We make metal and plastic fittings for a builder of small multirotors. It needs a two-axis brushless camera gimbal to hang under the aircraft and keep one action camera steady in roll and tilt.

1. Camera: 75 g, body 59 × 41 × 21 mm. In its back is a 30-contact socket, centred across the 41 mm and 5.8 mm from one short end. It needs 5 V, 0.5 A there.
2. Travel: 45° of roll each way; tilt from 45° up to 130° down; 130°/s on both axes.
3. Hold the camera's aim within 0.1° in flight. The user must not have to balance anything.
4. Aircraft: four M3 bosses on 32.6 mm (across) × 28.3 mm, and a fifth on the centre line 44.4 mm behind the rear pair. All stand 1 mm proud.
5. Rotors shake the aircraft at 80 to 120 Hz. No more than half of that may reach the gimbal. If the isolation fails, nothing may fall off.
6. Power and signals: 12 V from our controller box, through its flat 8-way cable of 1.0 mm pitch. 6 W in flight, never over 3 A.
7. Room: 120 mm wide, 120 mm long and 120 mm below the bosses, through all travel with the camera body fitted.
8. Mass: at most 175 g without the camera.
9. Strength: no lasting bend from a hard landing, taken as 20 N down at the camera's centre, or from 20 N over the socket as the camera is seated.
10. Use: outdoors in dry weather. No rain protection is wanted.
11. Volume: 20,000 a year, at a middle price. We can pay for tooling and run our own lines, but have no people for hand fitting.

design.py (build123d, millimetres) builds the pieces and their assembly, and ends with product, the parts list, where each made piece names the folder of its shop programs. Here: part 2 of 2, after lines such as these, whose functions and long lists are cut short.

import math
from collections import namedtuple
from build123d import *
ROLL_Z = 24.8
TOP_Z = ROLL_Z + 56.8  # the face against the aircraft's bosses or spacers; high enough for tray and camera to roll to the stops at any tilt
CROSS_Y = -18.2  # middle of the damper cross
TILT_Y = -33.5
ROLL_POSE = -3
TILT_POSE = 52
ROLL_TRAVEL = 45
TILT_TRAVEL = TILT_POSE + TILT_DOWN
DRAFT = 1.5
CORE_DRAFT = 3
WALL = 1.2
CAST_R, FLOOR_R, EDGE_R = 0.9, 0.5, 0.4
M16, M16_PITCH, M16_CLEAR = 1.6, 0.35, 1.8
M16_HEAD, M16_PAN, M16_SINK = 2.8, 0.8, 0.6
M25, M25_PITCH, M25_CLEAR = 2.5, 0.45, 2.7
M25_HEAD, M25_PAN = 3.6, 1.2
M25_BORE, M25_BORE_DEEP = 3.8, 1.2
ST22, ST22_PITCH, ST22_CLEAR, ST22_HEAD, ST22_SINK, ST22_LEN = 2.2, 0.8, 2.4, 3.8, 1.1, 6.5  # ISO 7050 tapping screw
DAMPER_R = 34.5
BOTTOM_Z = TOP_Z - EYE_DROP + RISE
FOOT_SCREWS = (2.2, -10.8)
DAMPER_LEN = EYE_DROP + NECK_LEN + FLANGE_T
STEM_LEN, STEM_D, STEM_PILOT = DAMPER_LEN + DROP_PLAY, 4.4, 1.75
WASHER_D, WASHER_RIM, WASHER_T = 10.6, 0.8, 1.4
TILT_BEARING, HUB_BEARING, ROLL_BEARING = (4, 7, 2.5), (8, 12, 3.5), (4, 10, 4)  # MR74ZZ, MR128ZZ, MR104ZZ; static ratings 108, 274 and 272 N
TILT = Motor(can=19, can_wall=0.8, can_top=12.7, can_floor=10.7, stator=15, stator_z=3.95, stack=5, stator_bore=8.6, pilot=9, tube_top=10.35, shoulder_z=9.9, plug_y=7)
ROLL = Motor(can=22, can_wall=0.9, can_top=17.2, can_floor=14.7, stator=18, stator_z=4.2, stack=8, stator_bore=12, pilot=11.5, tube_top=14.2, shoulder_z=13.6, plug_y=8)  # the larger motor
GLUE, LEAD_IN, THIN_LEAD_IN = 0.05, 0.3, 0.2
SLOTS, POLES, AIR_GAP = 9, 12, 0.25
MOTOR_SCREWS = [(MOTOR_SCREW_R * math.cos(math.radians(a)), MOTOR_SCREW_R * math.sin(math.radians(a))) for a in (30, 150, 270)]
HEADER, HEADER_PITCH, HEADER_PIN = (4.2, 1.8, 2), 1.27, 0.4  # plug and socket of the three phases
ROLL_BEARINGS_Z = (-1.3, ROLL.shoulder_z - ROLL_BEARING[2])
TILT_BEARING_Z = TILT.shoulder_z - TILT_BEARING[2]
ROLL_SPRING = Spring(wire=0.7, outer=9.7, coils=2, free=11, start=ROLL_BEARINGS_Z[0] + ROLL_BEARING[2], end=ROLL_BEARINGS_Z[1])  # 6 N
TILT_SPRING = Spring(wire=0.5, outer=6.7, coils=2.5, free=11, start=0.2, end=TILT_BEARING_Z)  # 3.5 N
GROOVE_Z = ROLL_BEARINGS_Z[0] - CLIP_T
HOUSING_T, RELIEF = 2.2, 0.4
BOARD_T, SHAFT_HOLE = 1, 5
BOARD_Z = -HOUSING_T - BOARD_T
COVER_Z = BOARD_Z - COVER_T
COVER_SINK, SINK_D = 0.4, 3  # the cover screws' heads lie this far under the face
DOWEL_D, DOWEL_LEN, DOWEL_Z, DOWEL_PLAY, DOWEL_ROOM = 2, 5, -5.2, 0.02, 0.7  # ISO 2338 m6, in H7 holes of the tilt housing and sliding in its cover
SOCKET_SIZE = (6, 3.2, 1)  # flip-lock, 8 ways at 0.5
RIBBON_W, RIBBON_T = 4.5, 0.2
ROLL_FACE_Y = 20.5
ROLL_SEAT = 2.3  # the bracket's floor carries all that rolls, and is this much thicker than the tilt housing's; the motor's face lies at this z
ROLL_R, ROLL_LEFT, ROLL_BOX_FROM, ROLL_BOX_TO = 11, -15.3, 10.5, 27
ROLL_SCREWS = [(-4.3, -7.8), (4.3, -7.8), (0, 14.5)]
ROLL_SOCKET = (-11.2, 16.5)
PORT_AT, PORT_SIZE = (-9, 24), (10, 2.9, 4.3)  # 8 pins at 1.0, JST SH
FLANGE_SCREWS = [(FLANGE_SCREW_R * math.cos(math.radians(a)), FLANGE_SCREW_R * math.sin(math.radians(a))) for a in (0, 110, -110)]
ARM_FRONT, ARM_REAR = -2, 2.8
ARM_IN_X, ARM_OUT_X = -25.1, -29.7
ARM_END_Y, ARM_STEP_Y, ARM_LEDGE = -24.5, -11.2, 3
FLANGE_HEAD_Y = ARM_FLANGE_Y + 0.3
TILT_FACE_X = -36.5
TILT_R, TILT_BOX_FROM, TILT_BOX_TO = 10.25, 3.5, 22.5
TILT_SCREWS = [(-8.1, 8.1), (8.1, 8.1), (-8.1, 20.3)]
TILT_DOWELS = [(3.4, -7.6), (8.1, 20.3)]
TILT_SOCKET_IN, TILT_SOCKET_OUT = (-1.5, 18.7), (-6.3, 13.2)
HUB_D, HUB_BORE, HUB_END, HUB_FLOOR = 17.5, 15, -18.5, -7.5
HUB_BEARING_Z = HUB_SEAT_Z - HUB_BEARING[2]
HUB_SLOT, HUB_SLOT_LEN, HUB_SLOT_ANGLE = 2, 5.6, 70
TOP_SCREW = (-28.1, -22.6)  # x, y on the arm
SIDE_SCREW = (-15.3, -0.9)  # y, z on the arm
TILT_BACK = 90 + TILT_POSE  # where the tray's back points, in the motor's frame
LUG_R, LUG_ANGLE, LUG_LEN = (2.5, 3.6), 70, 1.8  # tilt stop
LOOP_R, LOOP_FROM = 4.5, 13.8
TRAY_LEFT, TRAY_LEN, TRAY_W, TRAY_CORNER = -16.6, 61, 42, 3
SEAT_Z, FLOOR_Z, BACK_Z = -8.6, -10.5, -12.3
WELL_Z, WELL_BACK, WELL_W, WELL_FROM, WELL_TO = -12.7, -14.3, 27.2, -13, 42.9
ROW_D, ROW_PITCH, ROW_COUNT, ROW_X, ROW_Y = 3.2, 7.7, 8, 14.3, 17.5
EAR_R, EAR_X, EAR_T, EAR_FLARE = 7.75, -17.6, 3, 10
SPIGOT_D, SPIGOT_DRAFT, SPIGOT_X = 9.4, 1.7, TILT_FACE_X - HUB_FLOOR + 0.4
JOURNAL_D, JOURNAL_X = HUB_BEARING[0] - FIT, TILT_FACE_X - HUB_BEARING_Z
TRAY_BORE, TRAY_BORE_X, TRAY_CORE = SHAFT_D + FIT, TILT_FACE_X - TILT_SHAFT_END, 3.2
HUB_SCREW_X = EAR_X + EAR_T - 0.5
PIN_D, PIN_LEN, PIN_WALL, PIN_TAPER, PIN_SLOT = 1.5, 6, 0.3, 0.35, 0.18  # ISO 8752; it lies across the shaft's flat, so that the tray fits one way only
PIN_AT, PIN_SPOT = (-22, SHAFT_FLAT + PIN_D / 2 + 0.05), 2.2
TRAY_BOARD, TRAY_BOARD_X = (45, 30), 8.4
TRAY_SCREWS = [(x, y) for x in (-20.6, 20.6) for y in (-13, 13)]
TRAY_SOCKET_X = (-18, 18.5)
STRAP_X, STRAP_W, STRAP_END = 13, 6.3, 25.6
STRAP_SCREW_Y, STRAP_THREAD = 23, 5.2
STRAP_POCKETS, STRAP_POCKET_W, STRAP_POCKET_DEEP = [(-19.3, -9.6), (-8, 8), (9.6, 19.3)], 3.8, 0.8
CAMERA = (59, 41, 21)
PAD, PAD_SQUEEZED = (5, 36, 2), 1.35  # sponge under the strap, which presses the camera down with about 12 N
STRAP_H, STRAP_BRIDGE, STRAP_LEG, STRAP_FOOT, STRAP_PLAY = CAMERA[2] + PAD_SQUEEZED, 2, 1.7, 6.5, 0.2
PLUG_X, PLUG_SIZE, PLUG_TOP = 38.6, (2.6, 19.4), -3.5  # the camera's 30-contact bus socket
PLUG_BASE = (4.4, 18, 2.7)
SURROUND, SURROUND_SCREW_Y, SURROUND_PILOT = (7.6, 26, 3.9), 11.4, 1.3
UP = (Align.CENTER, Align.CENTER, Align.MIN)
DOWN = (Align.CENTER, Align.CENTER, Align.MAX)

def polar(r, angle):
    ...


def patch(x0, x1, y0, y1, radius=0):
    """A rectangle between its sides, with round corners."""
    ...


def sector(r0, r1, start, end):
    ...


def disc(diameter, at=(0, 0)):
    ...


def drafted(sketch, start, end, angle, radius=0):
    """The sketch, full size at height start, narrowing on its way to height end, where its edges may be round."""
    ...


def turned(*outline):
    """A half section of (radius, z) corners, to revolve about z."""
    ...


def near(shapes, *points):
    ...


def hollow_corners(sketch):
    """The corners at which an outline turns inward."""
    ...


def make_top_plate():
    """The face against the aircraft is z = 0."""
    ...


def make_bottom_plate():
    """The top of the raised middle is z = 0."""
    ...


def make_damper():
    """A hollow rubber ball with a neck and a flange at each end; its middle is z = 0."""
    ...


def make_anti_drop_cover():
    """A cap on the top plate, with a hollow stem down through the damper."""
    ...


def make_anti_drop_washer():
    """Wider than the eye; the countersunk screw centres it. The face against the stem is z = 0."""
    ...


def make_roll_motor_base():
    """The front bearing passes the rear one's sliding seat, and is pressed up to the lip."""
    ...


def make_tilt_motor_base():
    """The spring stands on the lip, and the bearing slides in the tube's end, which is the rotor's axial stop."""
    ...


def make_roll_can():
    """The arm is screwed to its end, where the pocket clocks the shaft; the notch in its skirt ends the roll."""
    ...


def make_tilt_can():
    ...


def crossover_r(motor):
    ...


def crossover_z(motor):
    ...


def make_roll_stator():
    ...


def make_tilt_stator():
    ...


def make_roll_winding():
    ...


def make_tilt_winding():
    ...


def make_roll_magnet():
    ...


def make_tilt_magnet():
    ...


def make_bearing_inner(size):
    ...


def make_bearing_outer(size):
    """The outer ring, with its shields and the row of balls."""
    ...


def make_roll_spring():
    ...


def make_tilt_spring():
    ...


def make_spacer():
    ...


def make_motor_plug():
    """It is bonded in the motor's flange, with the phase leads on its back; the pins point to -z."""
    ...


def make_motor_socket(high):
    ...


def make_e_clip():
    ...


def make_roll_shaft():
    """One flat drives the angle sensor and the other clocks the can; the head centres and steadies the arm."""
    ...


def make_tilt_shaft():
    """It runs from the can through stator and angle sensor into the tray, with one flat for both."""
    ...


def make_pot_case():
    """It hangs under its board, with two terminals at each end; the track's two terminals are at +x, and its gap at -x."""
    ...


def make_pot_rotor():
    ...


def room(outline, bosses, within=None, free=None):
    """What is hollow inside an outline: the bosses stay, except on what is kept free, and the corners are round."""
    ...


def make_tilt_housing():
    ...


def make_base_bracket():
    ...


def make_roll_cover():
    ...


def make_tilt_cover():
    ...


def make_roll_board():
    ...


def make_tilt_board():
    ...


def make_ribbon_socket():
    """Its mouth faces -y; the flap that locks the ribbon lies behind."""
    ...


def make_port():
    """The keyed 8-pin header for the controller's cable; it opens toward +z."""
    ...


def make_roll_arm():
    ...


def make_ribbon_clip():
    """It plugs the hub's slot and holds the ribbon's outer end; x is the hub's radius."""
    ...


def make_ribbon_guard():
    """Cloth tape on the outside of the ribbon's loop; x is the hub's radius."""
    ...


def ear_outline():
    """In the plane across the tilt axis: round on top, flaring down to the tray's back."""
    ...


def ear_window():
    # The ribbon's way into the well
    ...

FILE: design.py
def tray_casting():
    right, half = TRAY_LEFT + TRAY_LEN, TRAY_W / 2
    with BuildSketch() as outline:
        add(patch(TRAY_LEFT, right, -half, half, TRAY_CORNER))
        add(patch(STRAP_X - STRAP_W / 2, STRAP_X + STRAP_W / 2, -STRAP_END, STRAP_END, 2.5))
        fillet(hollow_corners(outline), 2)
    well = room(patch(WELL_FROM, WELL_TO, -WELL_W / 2, WELL_W / 2), [(TRAY_BOARD_X + x, y) for x, y in TRAY_SCREWS])
    with BuildPart() as ear:
        extrude(Plane.YZ.offset(EAR_X) * ear_outline(), amount=EAR_T)
        split(bisect_by=Plane((EAR_X + EAR_T, 0, BACK_Z), z_dir=(1, 0, math.tan(math.radians(DRAFT)))), keep=Keep.BOTTOM)
        extrude(Plane.YZ.offset(EAR_X) * disc(SPIGOT_D), amount=SPIGOT_X - EAR_X, taper=SPIGOT_DRAFT)
        fillet(near(ear.edges(), (EAR_X, 0, SPIGOT_D / 2)), FLOOR_R)
        extrude(Plane.YZ.offset(SPIGOT_X) * sector(*LUG_R, -90 - LUG_ANGLE / 2, -90 + LUG_ANGLE / 2), amount=-LUG_LEN, taper=DRAFT)
    with BuildPart() as tray:
        add(drafted(outline.sketch, BACK_Z, SEAT_Z, DRAFT))
        add(drafted(patch(WELL_FROM - WALL - 0.1, WELL_TO + WALL + 0.1, -WELL_W / 2 - 1.5, WELL_W / 2 + 1.5, 2), BACK_Z, WELL_BACK, CORE_DRAFT, EDGE_R))
        add(drafted(patch(EAR_X + EAR_T, right - WALL, WALL - half, half - WALL, TRAY_CORNER - WALL), SEAT_Z, FLOOR_Z, CORE_DRAFT, FLOOR_R), mode=Mode.SUBTRACT)
        add(drafted(well, FLOOR_Z + FLOOR_R, WELL_Z, CORE_DRAFT, FLOOR_R), mode=Mode.SUBTRACT)
        add(ear.part)
        with Locations((ROW_X, 0, FLOOR_Z)), GridLocations(ROW_PITCH, 2 * ROW_Y, ROW_COUNT, 2):
            Hole(ROW_D / 2, depth=FLOOR_Z - BACK_Z)
        add(ear_window(), mode=Mode.SUBTRACT)
        mouth = Plane.YZ.offset(SPIGOT_X)
        extrude(mouth * disc(TRAY_CORE), amount=3 * TRAY_CORE, taper=DRAFT, mode=Mode.SUBTRACT)  # cored lead for the bore, with its lead-in
        extrude(mouth * disc(TRAY_BORE + 2 * LEAD_IN), amount=3 * LEAD_IN, taper=45, mode=Mode.SUBTRACT)
    return tray.part


def make_tray():
    with BuildPart() as tray:
        add(tray_casting())
        with BuildSketch():  # the journal for the hub's bearing
            r = JOURNAL_D / 2
            Polygon((SPIGOT_X, r - THIN_LEAD_IN), (SPIGOT_X + THIN_LEAD_IN, r), (JOURNAL_X, r), (JOURNAL_X, SPIGOT_D / 2), (SPIGOT_X, SPIGOT_D / 2), align=None)
        revolve(axis=Axis.X, mode=Mode.SUBTRACT)
        extrude(Plane.YZ.offset(SPIGOT_X) * disc(TRAY_BORE), amount=TRAY_BORE_X - SPIGOT_X, mode=Mode.SUBTRACT)
        with Locations(Plane.YZ.offset(HUB_SCREW_X + (SINK_D - M16_HEAD) / 2)):
            CounterSinkHole(M16_CLEAR / 2, SINK_D / 2, depth=EAR_T, counter_sink_angle=90)
        with Locations(Pos(*PIN_AT, -SPIGOT_D / 2) * Rot(180, 0, 0)):
            CounterBoreHole(PIN_D / 2, PIN_SPOT / 2, (SPIGOT_D - PIN_LEN) / 2, depth=SPIGOT_D)
        with Locations(*[(TRAY_BOARD_X + x, y, FLOOR_Z) for x, y in TRAY_SCREWS]):
            Hole(M16 / 2)
        with Locations(*[Pos(STRAP_X, side * STRAP_SCREW_Y, BACK_Z) * Rot(180, 0, 0) for side in (-1, 1)]):
            CounterBoreHole(M25_CLEAR / 2, M25_BORE / 2, M25_BORE_DEEP)
        with Locations(*[Pos(PLUG_X, side * SURROUND_SCREW_Y, WELL_BACK) * Rot(180, 0, 0) for side in (-1, 1)]):
            CounterSinkHole(M16_CLEAR / 2, M16_HEAD / 2, counter_sink_angle=90)
    return tray.part


def strap_casting(stock=0):
    """An arch over the camera, drawn from the side and drafted both ways from its middle. The feet stand on z = 0; stock lies under them."""
    inside, top = CAMERA[1] / 2 + STRAP_PLAY, STRAP_H + STRAP_BRIDGE
    outside, low = inside + STRAP_LEG, -stock - STRAP_W / 2 * math.tan(math.radians(DRAFT))
    with BuildSketch() as side:
        half = [(inside, STRAP_H), (inside, low), (STRAP_END, low), (STRAP_END, STRAP_FOOT), (outside, STRAP_FOOT), (outside, top)]
        Polygon(*half, *[(-y, z) for y, z in reversed(half)], align=None)
        for (y, z), radius in ((half[5], 2.5), (half[0], CAST_R), (half[4], CAST_R)):
            fillet(near(side.vertices(), (y, z), (-y, z)), radius)
    with BuildPart() as strap:
        with Locations(Plane.YZ):
            add([drafted(side.sketch, 0, way * STRAP_W / 2, DRAFT) for way in (-1, 1)])
        extrude(Pos(0, 0, low) * patch(-STRAP_W / 2 - 0.1, STRAP_W / 2 + 0.1, -STRAP_END - 0.1, STRAP_END + 0.1, 2.7), amount=2 * top, mode=Mode.INTERSECT)
        for start, end in STRAP_POCKETS:
            add(drafted(patch(-STRAP_POCKET_W / 2, STRAP_POCKET_W / 2, start, end, 1), top, top - STRAP_POCKET_DEEP, 2 * CORE_DRAFT, 0.3), mode=Mode.SUBTRACT)
    return strap.part


def make_strap():
    with BuildPart() as strap:
        add(strap_casting())
        split(bisect_by=Plane.XY)
        with Locations((0, -STRAP_SCREW_Y), (0, STRAP_SCREW_Y)):
            Cylinder(M25 / 2, STRAP_THREAD, align=UP, mode=Mode.SUBTRACT)
    return strap.part


def make_strap_pad():
    with BuildPart() as pad:
        Box(*PAD, align=DOWN)
    return pad.part


def make_tray_board():
    """Its parts hang under it, in the tray's well."""
    with BuildPart() as board:
        with BuildSketch():
            RectangleRounded(*TRAY_BOARD, 1.5)
            with Locations(*TRAY_SCREWS):
                Circle(M16_CLEAR / 2, mode=Mode.SUBTRACT)
        extrude(amount=BOARD_T)
    return board.part


def make_plug_body():
    """The insulator of the camera plug; it stands on z = 0."""
    with BuildPart() as plug:
        Box(*PLUG_BASE, align=UP)
        with Locations((0, 0, PLUG_BASE[2])):
            Box(PLUG_SIZE[0] - 0.8, PLUG_SIZE[1] - 3.6, PLUG_TOP - WELL_Z - PLUG_BASE[2] - 0.3, align=UP)
        with Locations((0, 0, PLUG_TOP - WELL_Z)):
            Box(0.7, PLUG_SIZE[1] - 4.4, 3.5, align=DOWN, mode=Mode.SUBTRACT)
    return plug.part


def make_plug_shell():
    with BuildPart() as shell:
        with BuildSketch(Plane.XY.offset(PLUG_BASE[2])):
            RectangleRounded(*PLUG_SIZE, 0.8)
            Rectangle(PLUG_SIZE[0] - 0.8, PLUG_SIZE[1] - 3.6, mode=Mode.SUBTRACT)
        extrude(amount=PLUG_TOP - WELL_Z - PLUG_BASE[2])
    return shell.part


def make_plug_tail():
    """The plug's flexible lead, which narrows to the tray board's socket."""
    start, wide = -PLUG_BASE[0] / 2, PLUG_BASE[1] / 2
    neck = TRAY_BOARD_X + TRAY_BOARD[0] / 2 - PLUG_X
    tip = TRAY_BOARD_X + TRAY_SOCKET_X[1] - PLUG_X - 0.2
    half = [(start, wide), (neck - 0.3, wide), (neck - 1.5, RIBBON_W / 2), (tip, RIBBON_W / 2)]
    with BuildPart() as tail:
        with BuildSketch(Plane.XY.offset(FLOOR_Z - WELL_Z - (SOCKET_SIZE[2] + RIBBON_T) / 2)):
            Polygon(*half, *[(x, -y) for x, y in reversed(half)], align=None)
        extrude(amount=RIBBON_T)
    return tail.part


def plug_pocket():
    """The room for the plug's base, open toward the board."""
    side = PLUG_BASE[1] / 2 + 0.4
    return drafted(patch(-SURROUND[0], SURROUND[0] / 2 - WALL, -side, side, FLOOR_R), 0, PLUG_BASE[2], CORE_DRAFT, 0.25)


def make_plug_surround():
    """It holds the plug down on the well's floor, z = 0."""
    x, y, high = SURROUND[0] / 2, SURROUND[1] / 2, SURROUND[2]
    with BuildPart() as surround:
        add(drafted(patch(-x, x, -y, y, 1), 0, high, 1))
        add(plug_pocket(), mode=Mode.SUBTRACT)
        extrude(patch(-PLUG_SIZE[0] / 2 - 0.15, PLUG_SIZE[0] / 2 + 0.15, -PLUG_SIZE[1] / 2 - 0.15, PLUG_SIZE[1] / 2 + 0.15, 0.9), amount=high, mode=Mode.SUBTRACT)
        with Locations((0, -SURROUND_SCREW_Y), (0, SURROUND_SCREW_Y)):
            Cylinder(SURROUND_PILOT / 2, high, align=UP, mode=Mode.SUBTRACT)
    return surround.part


# ---------------------------------------------------------------- bought screws
def cross_recess(top, span, deep):
    with BuildPart() as recess:
        with BuildSketch(Plane.XZ):
            Polygon((-span / 2, top), (-span / 6, top - deep), (span / 6, top - deep), (span / 2, top), align=None)
        wing = extrude(amount=span / 8, both=True)
        add(wing, rotation=(0, 0, 90))
    return recess.part


def pan_screw(d, length, head, high, key=0):
    """The head bears on z = 0; with a key it has a hexagon socket, else a cross recess."""
    with BuildPart() as screw:
        Cylinder(head / 2, high, align=UP)
        fillet(screw.edges().group_by(Axis.Z)[-1], high * 0.4)
        Cylinder(d / 2, length, align=DOWN)
        chamfer(screw.edges().group_by(Axis.Z)[0], d / 8)
        if key:
            with BuildSketch(Plane.XY.offset(high)):
                RegularPolygon(key / 2, 6, major_radius=False)
            extrude(amount=-high * 0.8, mode=Mode.SUBTRACT)
        else:
            add(cross_recess(high, head * 0.55, high), mode=Mode.SUBTRACT)
    return screw.part


def countersunk_screw(length):
    """M1.6, JCIS 10-70; the head's top is z = 0."""
    with BuildPart() as screw:
        revolve(turned((0, 0), (M16_HEAD / 2, 0), (M16 / 2, -M16_SINK), (M16 / 2, 0.2 - length), (M16 / 2 - 0.2, -length), (0, -length)), Axis.Z)
        add(cross_recess(0, 1.5, 0.7), mode=Mode.SUBTRACT)
    return screw.part


def make_tapping_screw():
    """Countersunk; the head's top is z = 0."""
    with BuildPart() as screw:
        revolve(turned((0, 0), (ST22_HEAD / 2, 0), (ST22_HEAD / 2, (ST22_HEAD - ST22) / 2 - ST22_SINK), (ST22 / 2, -ST22_SINK), (ST22 / 2, 1.8 - ST22_LEN), (0.2, -ST22_LEN), (0, -ST22_LEN)), Axis.Z)
        add(cross_recess(0, 1.9, 1), mode=Mode.SUBTRACT)
    return screw.part


def make_dowel():
    with BuildPart() as dowel:
        Cylinder(DOWEL_D / 2, DOWEL_LEN, align=UP)
        chamfer(dowel.edges().filter_by(GeomType.CIRCLE), THIN_LEAD_IN)
    return dowel.part


def make_spring_pin():
    """Drawn as it sits in its hole; its middle is z = 0."""
    with BuildPart() as pin:
        Cylinder(PIN_D / 2, PIN_LEN)
        chamfer(pin.edges().filter_by(GeomType.CIRCLE), PIN_TAPER, PIN_WALL / 2)
        Cylinder(PIN_D / 2 - PIN_WALL, PIN_LEN, mode=Mode.SUBTRACT)
        with Locations((0, PIN_D / 2)):
            Box(PIN_SLOT, PIN_D, PIN_LEN, mode=Mode.SUBTRACT)
    return pin.part


if __name__ == "__main__":
    # Frames: the links, the two drives, and the rotor of each drive
    flip = Rot(180, 0, 0)
    arm = Pos(0, 0, ROLL_Z) * Rot(0, ROLL_POSE, 0)
    tray = arm * Pos(0, TILT_Y, 0) * Rot(90 - TILT_POSE, 0, 0)
    roll = Pos(0, ROLL_FACE_Y, ROLL_Z) * Rot(90, 0, 0)
    tilt = arm * Plane((TILT_FACE_X, TILT_Y, 0), x_dir=(0, 0, 1), z_dir=(-1, 0, 0)).location
    roll_box = roll * Pos(0, 0, -ROLL_SEAT)
    drives = [roll_box, tilt]
    rotors = [roll * Rot(0, 0, -ROLL_POSE), tilt * Rot(0, 0, TILT_BACK)]
    headers = [roll * Pos(0, ROLL.plug_y, 0), tilt * Pos(0, TILT.plug_y, 0)]
    cross = Pos(0, CROSS_Y, 0)
    eyes = [cross * Pos(*polar(DAMPER_R, angle), TOP_Z) for angle in range(0, 360, 90)]
    slot = tilt * Rot(0, 0, HUB_SLOT_ANGLE)
    plug = tray * Pos(PLUG_X, 0, WELL_Z)
    sockets = [
        roll_box * Pos(*ROLL_SOCKET, -HOUSING_T) * Rot(0, 0, -90),
        tilt * Pos(*TILT_SOCKET_IN, BOARD_Z) * flip,
        tilt * Pos(*TILT_SOCKET_OUT, BOARD_Z) * Rot(0, 0, 90) * flip,
        tray * Pos(TRAY_BOARD_X + TRAY_SOCKET_X[0], 0, FLOOR_Z) * Rot(0, 0, 90) * flip,
        tray * Pos(TRAY_BOARD_X + TRAY_SOCKET_X[1], 0, FLOOR_Z) * Rot(0, 0, -90) * flip,
    ]

    damper, drop_cover, drop_washer, drop_screw = make_damper(), make_anti_drop_cover(), make_anti_drop_washer(), make_tapping_screw()
    roll_inner, roll_outer = make_bearing_inner(ROLL_BEARING), make_bearing_outer(ROLL_BEARING)
    pot_case, pot_rotor, socket, motor_plug, dowel = make_pot_case(), make_pot_rotor(), make_ribbon_socket(), make_motor_plug(), make_dowel()
    short_screw, cover_screw, board_screw = countersunk_screw(3.5), countersunk_screw(6), pan_screw(M16, 4, M16_HEAD, M16_PAN)
    foot_screw, strap_screw = pan_screw(M25, 5, M25_HEAD, M25_PAN, key=1.5), pan_screw(M25, 6.3, M25_HEAD, M25_PAN, key=1.5)

    assembly = Compound(children=[
        cross * Pos(0, 0, TOP_Z) * make_top_plate(),  # Top plate-1
        *[eye * Pos(0, 0, -DAMPER_LEN / 2) * damper for eye in eyes],  # Damper
        *[eye * drop_cover for eye in eyes],  # Anti-drop cover
        *[eye * Pos(0, 0, -STEM_LEN) * drop_washer for eye in eyes],  # Anti-drop washer
        *[eye * Pos(0, 0, -STEM_LEN - WASHER_T) * flip * drop_screw for eye in eyes],  # Anti-drop screw
        cross * Pos(0, 0, BOTTOM_Z) * make_bottom_plate(),  # Bottom plate-1
        *[cross * Pos(0, y, BOTTOM_Z - M25_BORE_DEEP) * foot_screw for y in FOOT_SCREWS],  # Bracket screw
        roll_box * make_base_bracket(),  # Base bracket-1
        roll_box * Pos(0, 0, BOARD_Z) * make_roll_board(),  # Roll board-1
        roll_box * Pos(*PORT_AT, BOARD_Z) * flip * make_port(),  # Port-1
        roll_box * make_roll_cover(),  # Roll cover-1
        rotors[0] * make_roll_shaft(),  # Roll shaft-1
        arm * make_roll_arm(),  # Roll arm-1
        *[arm * Pos(x, FLANGE_HEAD_Y, z) * Rot(90, 0, 0) * countersunk_screw(5) for x, z in FLANGE_SCREWS],  # Flange screw
        arm * Pos(*TOP_SCREW, ARM_LEDGE) * board_screw,  # Pan screw-1
        arm * Pos(ARM_IN_X, *SIDE_SCREW) * Rot(0, 90, 0) * short_screw,  # Countersunk screw-1
        tilt * make_tilt_cover(),  # Tilt cover-1
        tilt * Pos(0, 0, BOARD_Z) * make_tilt_board(),  # Tilt board-1
        tilt * make_tilt_housing(),  # Tilt housing-1
        rotors[1] * make_tilt_shaft(),  # Tilt shaft-1
        slot * make_ribbon_clip(),  # Ribbon clip-1
        slot * make_ribbon_guard(),  # Ribbon guard-1
        *[tilt * Pos(x, y, DOWEL_Z) * dowel for x, y in TILT_DOWELS],  # Dowel
        roll * make_roll_motor_base(),  # Roll motor base-1
        tilt * make_tilt_motor_base(),  # Tilt motor base-1
        *[header * motor_plug for header in headers],  # Motor plug
        headers[0] * Pos(0, 0, -HOUSING_T - ROLL_SEAT) * make_motor_socket(HEADER[2] + ROLL_SEAT),  # Roll motor socket-1
        headers[1] * Pos(0, 0, -HOUSING_T) * make_motor_socket(HEADER[2]),  # Tilt motor socket-1
        roll * make_roll_stator(),  # Roll stator-1
        roll * make_roll_winding(),  # Roll winding-1
        rotors[0] * make_roll_magnet(),  # Roll magnet ring-1
        rotors[0] * make_roll_can(),  # Roll can-1
        tilt * make_tilt_stator(),  # Tilt stator-1
        tilt * make_tilt_winding(),  # Tilt winding-1
        rotors[1] * make_tilt_magnet(),  # Tilt magnet ring-1
        rotors[1] * make_tilt_can(),  # Tilt can-1
        *[roll * Pos(0, 0, z) * roll_outer for z in ROLL_BEARINGS_Z],  # Roll bearing outer ring
        *[rotors[0] * Pos(0, 0, z) * roll_inner for z in ROLL_BEARINGS_Z],  # Roll bearing inner ring
        roll * Pos(0, 0, ROLL_SPRING.start) * make_roll_spring(),  # Roll spring-1
        rotors[0] * Pos(0, 0, ROLL_SPRING.start) * make_spacer(),  # Bearing spacer-1
        rotors[0] * Pos(0, 0, GROOVE_Z) * make_e_clip(),  # E-clip-1
        tilt * Pos(0, 0, TILT_BEARING_Z) * make_bearing_outer(TILT_BEARING),  # Tilt bearing outer ring-1
        rotors[1] * Pos(0, 0, TILT_BEARING_Z) * make_bearing_inner(TILT_BEARING),  # Tilt bearing inner ring-1
        tilt * Pos(0, 0, HUB_BEARING_Z) * make_bearing_outer(HUB_BEARING),  # Hub bearing outer ring-1
        rotors[1] * Pos(0, 0, HUB_BEARING_Z) * make_bearing_inner(HUB_BEARING),  # Hub bearing inner ring-1
        tilt * Pos(0, 0, TILT_SPRING.start) * make_tilt_spring(),  # Tilt spring-1
        *[drive * Pos(0, 0, BOARD_Z) * pot_case for drive in drives],  # Potentiometer case
        *[rotor * Pos(0, 0, BOARD_Z - seat) * pot_rotor for rotor, seat in zip(rotors, (ROLL_SEAT, 0))],  # Potentiometer rotor
        *[tilt * Pos(x, y, RELIEF - HOUSING_T) * flip * short_screw for x, y in MOTOR_SCREWS],  # Countersunk screw
        *[roll_box * Pos(x, y, RELIEF - HOUSING_T) * flip * cover_screw for x, y in MOTOR_SCREWS],  # Roll motor screw
        *[drive * Pos(x, y, COVER_Z + COVER_SINK) * flip * cover_screw for drive, places in zip(drives, (ROLL_SCREWS, TILT_SCREWS)) for x, y in places],  # Cover screw
        *[place * socket for place in sockets],  # Ribbon socket
        tray * make_tray(),  # Camera tray-1
        tray * Pos(*PIN_AT, 0) * make_spring_pin(),  # Spring pin-1
        tray * Pos(HUB_SCREW_X, 0, 0) * Rot(0, 90, 0) * cover_screw,  # Hub screw-1
        tray * Pos(TRAY_BOARD_X, 0, FLOOR_Z) * make_tray_board(),  # Tray board-1
        *[tray * Pos(TRAY_BOARD_X + x, y, FLOOR_Z + BOARD_T) * board_screw for x, y in TRAY_SCREWS],  # Pan screw
        plug * make_plug_body(),  # Camera plug-1
        plug * make_plug_shell(),  # Plug shell-1
        plug * make_plug_tail(),  # Plug tail-1
        plug * make_plug_surround(),  # Plug surround-1
        *[tray * Pos(PLUG_X, side * SURROUND_SCREW_Y, WELL_BACK) * flip * countersunk_screw(5) for side in (-1, 1)],  # Surround screw
        tray * Pos(STRAP_X, 0, SEAT_Z) * make_strap(),  # Camera strap-1
        tray * Pos(STRAP_X, 0, SEAT_Z + STRAP_H) * make_strap_pad(),  # Strap pad-1
        *[tray * Pos(STRAP_X, side * STRAP_SCREW_Y, BACK_Z + M25_BORE_DEEP) * flip * strap_screw for side in (-1, 1)],  # Strap screw
    ])

    def way(body, frame, *points):
        """Points of a cable, each with its direction, given in a frame."""
        return [[body, list((frame * Pos(*at)).position), list((frame * Pos(*along)).position - frame.position)] for at, along in points]

    def copies(piece, *numbers):
        return [f"{piece}-{n}" for n in numbers]

    def put(names, side, travel):
        return {"put": names, "from": list(side), "travel": travel}

    def toward(frame, *along):
        return (frame * Pos(*along)).position - frame.position

    def male(d, pitch, start, length):
        return [{"male": True, "d": d, "pitch": pitch, "from": [0, 0, -start], "to": [0, 0, -length]}]

    def bearing(name, n=1):
        return [f"{name} bearing outer ring-{n}", f"{name} bearing inner ring-{n}"]

    def motor_groups(n, axis, frame, parts):
        """Stator, rotor and board of one drive."""
        out, back = toward(frame, 0, 0, 1), toward(frame, 0, 0, -1)
        return [
            {"group": f"stator {n}", "steps": [
                {"put": [f"{axis} motor base-1"]},
                put([f"Motor plug-{n}"], toward(frame, 0, 1, 0), 6),
                put([f"{axis} stator-1", f"{axis} winding-1"], out, 14)]},
            {"group": f"rotor {n}", "steps": [
                {"put": [f"{axis} can-1"]},
                put([f"{axis} shaft-1"], out, 36),
                put([f"{axis} magnet ring-1"], back, 36)]},
            {"group": f"board {n}", "steps": [
                {"put": [f"{axis} board-1"]},
                put([f"Potentiometer case-{n}", f"Potentiometer rotor-{n}"], back, 5),
                *[put([name], toward(frame, 0, 0, side), 6) for name, side in [(f"{axis} motor socket-1", 1), *parts]]]},
        ]

    ribbon_z = BOARD_Z - SOCKET_SIZE[2] / 2
    coil_z = HUB_END + HUB_SLOT_LEN / 2
    coil_x = TILT_FACE_X - coil_z
    under_board = FLOOR_Z - SOCKET_SIZE[2] / 2
    loop_y = HUB_SLOT / 2 - 0.15

    roll_ribbon = [
        *way("base", roll_box, ((ROLL_SOCKET[0], ROLL_SOCKET[1], 0.5 - HOUSING_T), (-1, 0, 0)), ((ROLL_LEFT + 0.4, ROLL_SOCKET[1], 0.5 - HOUSING_T), (-1, 0, 0)),
             ((ROLL_LEFT - 0.5, ROLL_SOCKET[1] - 1.5, -1.6), (0, -1, 0)), ((ROLL_LEFT - 0.5, ROLL_BOX_FROM + 0.5, -1.4), (0, -1, 0)),
             ((-ROLL_R - 1, 6, -1.2), (0.2, -1, 0)), ((-ROLL_R - 0.4, -2, -1), (0.1, -1, 0.1)), ((-9, -14, 8), (0.2, -0.3, 1))),
        *way("arm", arm, ((-10, 5.5, -11), (-0.3, -0.6, 1)), ((-13, ARM_REAR + 0.3, -3.6), (-1, 0, 0.8)), ((-16, ARM_REAR + 0.3, -2.5), (-1, 0, 0)),
             ((-24.8, -1.4, -2), (-0.55, -0.83, 0)), ((-29.7, -8.3, TILT_SOCKET_IN[0]), (-0.7, -0.7, 0))),
        *way("arm", tilt, ((TILT_SOCKET_IN[0], TILT_BOX_TO, ribbon_z), (0, -1, 0)), ((*TILT_SOCKET_IN, ribbon_z), (0, -1, 0))),
    ]
    tilt_ribbon = [
        *way("arm", tilt, ((*TILT_SOCKET_OUT, ribbon_z), (-1, 0, 0)), ((-TILT_R, TILT_SOCKET_OUT[1], ribbon_z), (-1, 0, 0)),
             ((-TILT_R - 1, TILT_SOCKET_OUT[1], ribbon_z - 1.5), (0, 0, -1)), ((-8, 12, -13), (0.5, 0, -1))),
        *way("arm", slot, ((LOOP_FROM, loop_y + 2 * LOOP_R - 0.6, coil_z), (1, 0, 0)), ((LOOP_FROM + LOOP_R - 0.3, loop_y + LOOP_R - 0.3, coil_z), (0, -1, 0)),
             ((LOOP_FROM, loop_y, coil_z), (-1, 0, 0)), ((HUB_D / 2 + 0.5, loop_y, coil_z), (-1, 0, 0)), ((HUB_BORE / 2, loop_y, coil_z), (-1, 0, 0)),
             *[((*polar(r, a), coil_z), (*polar(1, a - 90), 0)) for r, a in ((7, -15), (7.05, -70), (7, -130), (7, -190), (6.9, -250), (6.8, -310))]),
        *way("tray", tray, *[((coil_x, *polar(r, a)), (0, *polar(1, a + 90))) for r, a in ((6.6, 0), (6.6, 60), (6.6, 120), (6.5, 180), (6.4, 235))],
             ((EAR_X - 0.6, 0, -6.4), (1, 0, -0.1)), ((EAR_X + 1, 0, -8.2), (0, 0, -1)), ((WELL_FROM - 1, 0, FLOOR_Z - 0.25), (1, 0, 0)),
             ((TRAY_BOARD_X + TRAY_SOCKET_X[0], 0, under_board), (1, 0, 0))),
    ]
    phase_leads = [way(body, frame, *[((k * HEADER_PITCH, y, z), (0, motor.plug_y - crossover_r(motor), HEADER[2] - crossover_z(motor))) for y, z in ((crossover_r(motor), crossover_z(motor)), (motor.plug_y, HEADER[2]))])
                   for body, frame, motor in (("base", roll, ROLL), ("arm", tilt, TILT)) for k in (-1, 0, 1)]

    CAST = {"material": "aluminium A380", "finish": "#1c1c1e paint"}

    MAGNET = f"ring of anisotropic bonded NdFeB, Br 0.85 T, magnetised with {360 // math.lcm(SLOTS, POLES)} degrees of skew"  # against cogging
    ROLL_MOTOR = f"frameless outer-rotor gimbal motor 1808, {SLOTS} slots, {POLES} poles, 12 ohm, 0.03 N m at stall, {MAGNET}"
    TILT_MOTOR = f"frameless outer-rotor gimbal motor 1505, {SLOTS} slots, {POLES} poles, 12 ohm, 0.02 N m at stall, {MAGNET}"
    # The press fits take up some of a bearing's radial clearance, so the bearings that are pressed in have the wider class
    MR74, MR128, MR104 = ({"bought": f"ball bearing {name}", "material": "bearing steel 100Cr6", "finish": "steel"}
                          for name in ("MR74ZZ 4 x 7 x 2.5", "MR128ZZ 8 x 12 x 3.5, radial clearance MC5", "MR104ZZ 4 x 10 x 4, radial clearance MC5"))
    LONG_SCREW = {"bought": "cross recess countersunk screw M1.6x6, JCIS 10-70, thread lock", "material": "steel", "finish": "blackened steel", "grams": 0.1, "threads": male(M16, M16_PITCH, M16_SINK, 6)}
    POT = "hollow-shaft rotary potentiometer SV01, 10k, 333 degrees, D bore 4"
    PLUG = "30-contact camera bus plug on a flexible tail"
    up, down = (0, 0, 1), (0, 0, -1)
    front, rear, right = toward(arm, 0, -1, 0), toward(arm, 0, 1, 0), toward(arm, 1, 0, 0)
    roll_out, roll_back, left = toward(roll, 0, 0, 1), toward(roll, 0, 0, -1), toward(arm, -1, 0, 0)
    face, back = toward(tray, 0, 0, 1), toward(tray, 0, 0, -1)
    camera_centre = list((tray * Pos(EAR_X + EAR_T + CAMERA[0] / 2, 0, SEAT_Z + CAMERA[2] / 2)).position)

    product = {
        "name": "Two-axis brushless camera gimbal",
        "yearly": 20000,
        "pieces": {
            "Top plate": {"folder": "top_plate", **CAST},
            "Bottom plate": {"folder": "bottom_plate", **CAST},
            "Damper": {"folder": "damper", "material": "rubber NR", "finish": "black rubber"},  # 35 Shore A
            "Anti-drop cover": {"folder": "anti_drop_cover", "material": "PA6", "finish": "#242424 plastic"},
            "Anti-drop washer": {"folder": "anti_drop_washer", "material": "PA6", "finish": "#242424 plastic"},
            "Base bracket": {"folder": "base_bracket", **CAST},
            "Roll cover": {"folder": "roll_cover", **CAST},
            "Roll arm": {"folder": "roll_arm", **CAST},
            "Tilt housing": {"folder": "tilt_housing", **CAST},
            "Tilt cover": {"folder": "tilt_cover", **CAST},
            "Camera tray": {"folder": "camera_tray", **CAST},
            "Camera strap": {"folder": "camera_strap", **CAST},
            "Roll motor base": {"folder": "roll_motor_base", "material": "brass C360", "finish": "brass"},
            "Tilt motor base": {"folder": "tilt_motor_base", "material": "brass C360", "finish": "brass"},
            "Bearing spacer": {"folder": "bearing_spacer", "material": "brass C360", "finish": "brass"},
            "Roll spring": {"folder": "roll_spring", "material": "stainless steel 304", "finish": "stainless steel"},
            "Tilt spring": {"folder": "tilt_spring", "material": "stainless steel 304", "finish": "stainless steel"},
            "Roll can": {"folder": "roll_can", "material": "free-cutting steel 11SMnPb30", "finish": "nickel"},
            "Tilt can": {"folder": "tilt_can", "material": "free-cutting steel 11SMnPb30", "finish": "nickel"},
            "Roll shaft": {"folder": "roll_shaft", "material": "stainless steel 420", "finish": "stainless steel"},
            "Tilt shaft": {"folder": "tilt_shaft", "material": "stainless steel 420", "finish": "stainless steel"},
            "Roll board": {"folder": "roll_board", "material": "FR4", "finish": "#d2a232 plastic"},
            "Tilt board": {"folder": "tilt_board", "material": "FR4", "finish": "#d2a232 plastic"},
            "Tray board": {"folder": "tray_board", "material": "FR4", "finish": "#0f6a38 plastic"},
            "Plug surround": {"folder": "plug_surround", "material": "ABS", "finish": "black plastic"},
            "Ribbon clip": {"folder": "ribbon_clip", "material": "ABS", "finish": "black plastic"},
            "Roll stator": {"bought": ROLL_MOTOR, "material": "laminated silicon steel", "finish": "steel", "grams": 4.6},
            "Roll winding": {"bought": ROLL_MOTOR, "material": "copper", "finish": "copper", "grams": 3.7},
            "Roll magnet ring": {"bought": ROLL_MOTOR, "material": "bonded neodymium", "finish": "dark grey paint", "grams": 2.6},
            "Tilt stator": {"bought": TILT_MOTOR, "material": "laminated silicon steel", "finish": "steel", "grams": 2.5},
            "Tilt winding": {"bought": TILT_MOTOR, "material": "copper", "finish": "copper", "grams": 2.3},
            "Tilt magnet ring": {"bought": TILT_MOTOR, "material": "bonded neodymium", "finish": "dark grey paint", "grams": 1.6},
            "Roll bearing outer ring": {**MR104, "grams": 0.95},
            "Roll bearing inner ring": {**MR104, "grams": 0.38},
            "Tilt bearing outer ring": {**MR74, "grams": 0.22},
            "Tilt bearing inner ring": {**MR74, "grams": 0.13},
            "Hub bearing outer ring": {**MR128, "grams": 0.63},
            "Hub bearing inner ring": {**MR128, "grams": 0.36},
            "Dowel": {"bought": "ISO2338 2x5"},
            "Spring pin": {"bought": "slotted spring pin ISO 8752 1.5 x 6, heavy duty, 1.58 kN", "material": "spring steel", "finish": "oiled spring steel", "grams": 0.05, "flexible": True},
            "E-clip": {"bought": "DIN6799 3.2"},
            "Potentiometer case": {"bought": POT, "material": "PPS-GF40", "finish": "black plastic", "grams": 0.3},
            "Potentiometer rotor": {"bought": POT, "material": "PPS-GF40", "finish": "white plastic", "grams": 0.06},
            "Ribbon socket": {"bought": "flip-lock ribbon connector, 8 ways at 0.5, 0.5 A a way", "material": "PPS-GF40", "finish": "#e6dcc0 plastic", "grams": 0.04},
            "Motor plug": {"bought": "pin header 1x3, 1.27 mm pitch, 1 A a pin", "material": "PA6", "finish": "black plastic", "grams": 0.04},
            "Roll motor socket": {"bought": "socket strip 1x3, 1.27 mm pitch, 4.3 high, 1 A a pin", "material": "PA6", "finish": "black plastic", "grams": 0.07},
            "Tilt motor socket": {"bought": "socket strip 1x3, 1.27 mm pitch, 2 high, 1 A a pin", "material": "PA6", "finish": "black plastic", "grams": 0.04},
            "Port": {"bought": "8-pin connector JST SH BM08B-SRSS-TB, 1 A a pin", "material": "PA6", "finish": "#e6dcc0 plastic", "grams": 0.2},
            "Camera plug": {"bought": PLUG, "material": "PPS-GF40", "finish": "black plastic", "grams": 0.7},
            "Plug shell": {"bought": PLUG, "material": "stainless steel 304", "finish": "nickel", "grams": 0.6},
            "Plug tail": {"bought": PLUG, "material": "polyimide", "finish": "#241814 plastic", "grams": 0.06, "flexible": True},
            "Ribbon guard": {"bought": "acetate cloth tape 5.6 x 0.1", "material": "fabric", "finish": "#4a3a2c fabric", "grams": 0.02, "flexible": True},
            "Strap pad": {"bought": "self-adhesive EPDM sponge strip 5 x 2, 36 long", "material": "foam", "finish": "black rubber", "grams": 0.06},
            "Anti-drop screw": {"bought": "cross recess countersunk tapping screw 2.2x6.5, ISO 7050", "material": "steel", "finish": "blackened steel", "grams": 0.15, "threads": male(ST22, -ST22_PITCH, ST22_SINK, ST22_LEN)},
            "Bracket screw": {"bought": "hexagon socket screw M2.5x5, small head, thread lock", "material": "stainless steel 304", "finish": "stainless steel", "grams": 0.26, "threads": male(M25, M25_PITCH, 0, 5)},
            "Strap screw": {"bought": "hexagon socket screw M2.5x6.3, small head, thread lock", "material": "stainless steel 304", "finish": "stainless steel", "grams": 0.31, "threads": male(M25, M25_PITCH, 0, 6.3)},
            "Pan screw": {"bought": "cross recess pan head screw M1.6x4, JCIS 10-70, thread lock", "material": "stainless steel 304", "finish": "stainless steel", "grams": 0.09, "threads": male(M16, M16_PITCH, 0, 4)},
            "Countersunk screw": {"bought": "cross recess countersunk screw M1.6x3.5, JCIS 10-70, thread lock", "material": "steel", "finish": "blackened steel", "grams": 0.06, "threads": male(M16, M16_PITCH, M16_SINK, 3.5)},
            "Flange screw": {"bought": "cross recess countersunk screw M1.6x5, JCIS 10-70, thread lock", "material": "steel", "finish": "blackened steel", "grams": 0.08, "threads": male(M16, M16_PITCH, M16_SINK, 5)},
            "Cover screw": LONG_SCREW,
            "Hub screw": LONG_SCREW,
            "Roll motor screw": LONG_SCREW,
            "Surround screw": {"bought": "cross recess countersunk tapping screw 1.6x5", "material": "steel", "finish": "blackened steel", "grams": 0.08, "threads": male(M16, -0.5, M16_SINK, 5)},
        },
        "bodies": {
            "base": ["Top plate-1"],
            "arm": ["Roll arm-1", "Roll shaft-1", *copies("Flange screw", 1, 2, 3), "Roll can-1", "Roll magnet ring-1", "Bearing spacer-1", "E-clip-1", "Potentiometer rotor-1", *copies("Roll bearing inner ring", 1, 2),
                    "Tilt cover-1", "Tilt board-1", "Tilt housing-1", *copies("Dowel", 1, 2), "Tilt motor base-1", "Motor plug-2", "Tilt motor socket-1", "Tilt stator-1", "Tilt winding-1",
                    "Potentiometer case-2", "Tilt bearing outer ring-1", "Hub bearing outer ring-1", "Tilt spring-1",
                    "Pan screw-1", *copies("Countersunk screw", 1, 2, 3, 4), *copies("Cover screw", 4, 5, 6), *copies("Ribbon socket", 2, 3), "Ribbon clip-1", "Ribbon guard-1"],
            "tray": ["Camera tray-1", "Tilt shaft-1", "Spring pin-1", "Hub screw-1", "Tilt can-1", "Tilt magnet ring-1", "Potentiometer rotor-2", "Tilt bearing inner ring-1", "Hub bearing inner ring-1",
                     "Tray board-1", *copies("Pan screw", 2, 3, 4, 5), *copies("Ribbon socket", 4, 5), "Camera plug-1", "Plug shell-1", "Plug tail-1", "Plug surround-1",
                     *copies("Surround screw", 1, 2), "Camera strap-1", "Strap pad-1", *copies("Strap screw", 1, 2)],
        },
        "joins": [
            # Each damper's rubber flange is pulled through its eye
            *[[f"Damper-{n}", plate, "snap"] for n in range(1, 5) for plate in ("Top plate-1", "Bottom plate-1")],
            *[[f"Anti-drop cover-{n}", f"Damper-{n}", "press"] for n in range(1, 5)],
            ["Roll stator-1", "Roll motor base-1", "glue"], ["Tilt stator-1", "Tilt motor base-1", "glue"],
            ["Motor plug-1", "Roll motor base-1", "glue"], ["Motor plug-2", "Tilt motor base-1", "glue"],
            ["Roll magnet ring-1", "Roll can-1", "glue"], ["Tilt magnet ring-1", "Tilt can-1", "glue"],
            # The roll's front bearing alone holds the rotor against a push from the front: it is pressed in with anaerobic retaining compound
            ["Roll bearing outer ring-2", "Roll motor base-1", "glue"],
            ["Roll bearing outer ring-2", "Roll motor base-1", "press"], ["Hub bearing outer ring-1", "Tilt cover-1", "press"],
            ["Dowel-1", "Tilt housing-1", "press"], ["Dowel-2", "Tilt housing-1", "press"], ["Spring pin-1", "Camera tray-1", "press"],
            ["Roll motor socket-1", "Roll board-1", "solder"], ["Tilt motor socket-1", "Tilt board-1", "solder"],
            ["Roll shaft-1", "Roll can-1", "press"], ["Tilt shaft-1", "Tilt can-1", "press"],
            ["Potentiometer case-1", "Roll board-1", "solder"], ["Potentiometer case-2", "Tilt board-1", "solder"], ["Port-1", "Roll board-1", "solder"],
            *[[f"Ribbon socket-{n}", f"{board} board-1", "solder"] for n, board in enumerate(("Roll", "Tilt", "Tilt", "Tray", "Tray"), 1)],
            ["Ribbon clip-1", "Tilt cover-1", "glue"], ["Ribbon guard-1", "Ribbon clip-1", "glue"], ["Strap pad-1", "Camera strap-1", "glue"],
        ],
        # The controller tilts from 45 degrees up to 130 down. At any of these tilts, the roll's lug meets its stop before tray or camera meets the damping unit.
        # In a landing of 20 g the roll bearings carry 135 and 105 N, the hub's bearing 64 N and the tilt motor's 44 N: half their static ratings or less.
        "joints": [
            {"name": "roll", "type": "hinge", "on": "base", "moves": "arm", "at": [0, ROLL_FACE_Y - ROLL.stator_z, ROLL_Z], "axis": [0, 1, 0], "range": [-ROLL_TRAVEL - ROLL_POSE, ROLL_TRAVEL - ROLL_POSE]},
            {"name": "tilt", "type": "hinge", "on": "arm", "moves": "tray", "at": list((tilt * Pos(0, 0, TILT.stator_z)).position), "axis": list(right), "range": [0, TILT_TRAVEL]},
        ],
        "springs": [
            {"copy": f"{axis} spring-1", "from": [body, list((frame * Pos(0, 0, spring.start)).position)], "to": [body, list((frame * Pos(0, 0, spring.end)).position)]}
            for axis, body, frame, spring in (("Roll", "base", roll, ROLL_SPRING), ("Tilt", "arm", tilt, TILT_SPRING))],
        # Peak is the stall torque on 12 V; rated is what about 2.5 W of heat in the winding gives. Both are estimates
        "drives": [
            {"joint": "roll", "by": ["Roll stator-1", "Roll magnet ring-1"], "rated": 0.015, "peak": 0.03, "speed": 130, "brake": False},
            {"joint": "tilt", "by": ["Tilt stator-1", "Tilt magnet ring-1"], "rated": 0.01, "peak": 0.02, "speed": 130, "brake": False},
        ],
        "tools": [{"on": "Camera tray-1", "at": camera_centre, "payload_kg": 0.075}],
        # Rails: 12 V from the separate controller box through the port (pins 1 to 3; return on 4, 5 and 8; 3 A) and a 3 A fuse: 0.5 A in flight,
        #   and 2.3 A with both motors stalled and the camera fed. The ribbons (1.5 A) have a 1.5 A fuse of their own, and carry 1.3 A at most.
        #   3.3 V, 30 mA, from a regulator on each board; 5 V, 0.5 A, for the camera, from the tray board's converter.
        # Roll motor: DRV8313 (2.5 A) on the roll board, through a plug of three pins, 1 A peak, which the winding limits. Roll potentiometer: soldered to that board, read by its STM32.
        # Tilt motor and potentiometer: the same on the tilt board, which the roll ribbon feeds.
        # Inertial sensor and camera plug: on the tray board, which the tilt ribbon feeds.
        # Each ribbon has 8 ways: 12 V three times, return twice, a one-wire serial bus, video, and a third return.
        # There is no brake, fan or stop button: each driver trips on a short or on heat, and its processor can switch it off on a stall.
        "cables": [
            {"d": RIBBON_T, "finish": "black plastic", "through": roll_ribbon},
            {"d": RIBBON_T, "finish": "#7a4a1c plastic", "through": tilt_ribbon},
            *[{"d": 0.3, "finish": "copper", "through": lead} for lead in phase_leads],
        ],
        # Both ribbons are plugged into the tilt board before its cover goes on, and hang free. The roll ribbon is plugged into the roll board as that goes on.
        # While the tilt cover is screwed down, a stepped pin of the nest, in the motor's tube, centres the potentiometer and its board on the axis.
        # The tilt ribbon is wound round the spigot and led through the ear in the open, enters the hub by its slot, and is plugged into the tray board as that goes in.
        "order": [
            *motor_groups(1, "Roll", roll, [("Port-1", -1), ("Ribbon socket-1", 1)]),
            *motor_groups(2, "Tilt", tilt, [("Ribbon socket-2", -1), ("Ribbon socket-3", -1)]),
            {"group": "roll motor", "steps": [
                {"put": ["@stator 1"]},
                put(bearing("Roll", 2), roll_back, 18),
                put(["@rotor 1"], roll_out, 24),
                put(["Bearing spacer-1"], roll_back, 18),
                put(["Roll spring-1"], roll_back, 18),
                put(bearing("Roll", 1), roll_back, 10),
                put(["E-clip-1"], toward(rotors[0], 0, 1, 0), 12)]},
            {"group": "tilt rotor", "steps": [{"put": ["@rotor 2"]}, put(bearing("Tilt"), right, 32)]},
            {"group": "hub", "steps": [{"put": ["Tilt cover-1"]}, put(bearing("Hub"), right, 12)]},
            {"group": "arm", "steps": [
                {"put": ["Tilt housing-1"]},
                put(copies("Dowel", 1, 2), right, 6),
                put(["@stator 2"], left, 12),
                put(copies("Countersunk screw", 2, 3, 4), right, 8),
                put(["@board 2"], right, 8),
                put(["@hub"], right, 8),
                put(copies("Cover screw", 4, 5, 6), right, 20),
                put(["Roll arm-1"], rear, 20),
                put(["Pan screw-1"], toward(arm, 0, 0, 1), 12),
                put(["Countersunk screw-1"], right, 8)]},
            {"group": "tray", "steps": [{"put": ["Camera tray-1"]}, put(["Spring pin-1"], back, 18)]},
            {"group": "tray board", "steps": [{"put": ["Tray board-1"]}, put(copies("Ribbon socket", 4, 5), back, 5), put(["Camera plug-1", "Plug shell-1", "Plug tail-1"], right, 6)]},
            {"group": "gimbal", "steps": [
                {"put": ["Base bracket-1"]},
                put(["@roll motor"], roll_out, 30),
                put(copies("Roll motor screw", 1, 2, 3), roll_back, 10),
                put(["@arm"], front, 20),
                put(copies("Flange screw", 1, 2, 3), front, 10),
                put(["@board 1"], roll_back, 10),
                put(["Roll cover-1"], roll_back, 10),
                put(copies("Cover screw", 1, 2, 3), roll_back, 10),
                put(["@tray"], right, 16),
                put(["Tilt spring-1"], left, 12),
                put(["@tilt rotor"], left, 34),
                put(["Hub screw-1"], right, 10),
                put(["Ribbon clip-1"], toward(slot, 1, 0, 0), 6),
                put(["Ribbon guard-1"], toward(slot, 0, 1, 0), 4),
                put(["@tray board"], face, 25),
                put(copies("Pan screw", 2, 3, 4, 5), face, 10),
                put(["Plug surround-1"], face, 12),
                put(copies("Surround screw", 1, 2), back, 8)]},
            {"group": "strap", "steps": [{"put": ["Camera strap-1"]}, put(["Strap pad-1"], back, 25)]},
            {"put": ["Top plate-1"]},
            put(copies("Damper", 1, 2, 3, 4), down, 6),
            put(["Bottom plate-1"], down, 14),
            put(copies("Anti-drop cover", 1, 2, 3, 4), up, 16),
            put(copies("Anti-drop washer", 1, 2, 3, 4), down, 6),
            put(copies("Anti-drop screw", 1, 2, 3, 4), down, 10),
            put(["@gimbal"], down, 20),
            put(copies("Bracket screw", 1, 2), up, 14),
            put(["@strap"], face, 10),
            put(copies("Strap screw", 1, 2), back, 8),
        ],
        "show": [
            {"move": {"tilt": TILT_POSE, "roll": -ROLL_POSE}, "seconds": 0.8},
            {"move": {"roll": 25 - ROLL_POSE}, "seconds": 0.7},
            {"move": {"roll": -25 - ROLL_POSE}, "seconds": 1},
            {"move": {"roll": -ROLL_POSE, "tilt": TILT_POSE + 90}, "seconds": 1.2},
            {"move": {"tilt": TILT_TRAVEL}, "seconds": 0.6},
            {"move": {"tilt": 0, "roll": 0}, "seconds": 1.8},
        ],
        "stands": False,
        "mounted": ["Top plate-1"],
        "part_of": "multirotor aircraft",
        # 230 g with its 75 g camera; watts in flight. The load is a landing of 20 g on camera and tray, an estimate
        "spec": {"grams": 155, "volts": 12, "watts": 6, "loads": [{"on": "Camera tray-1", "newtons": 20, "way": list(down), "at": camera_centre}]},
    }
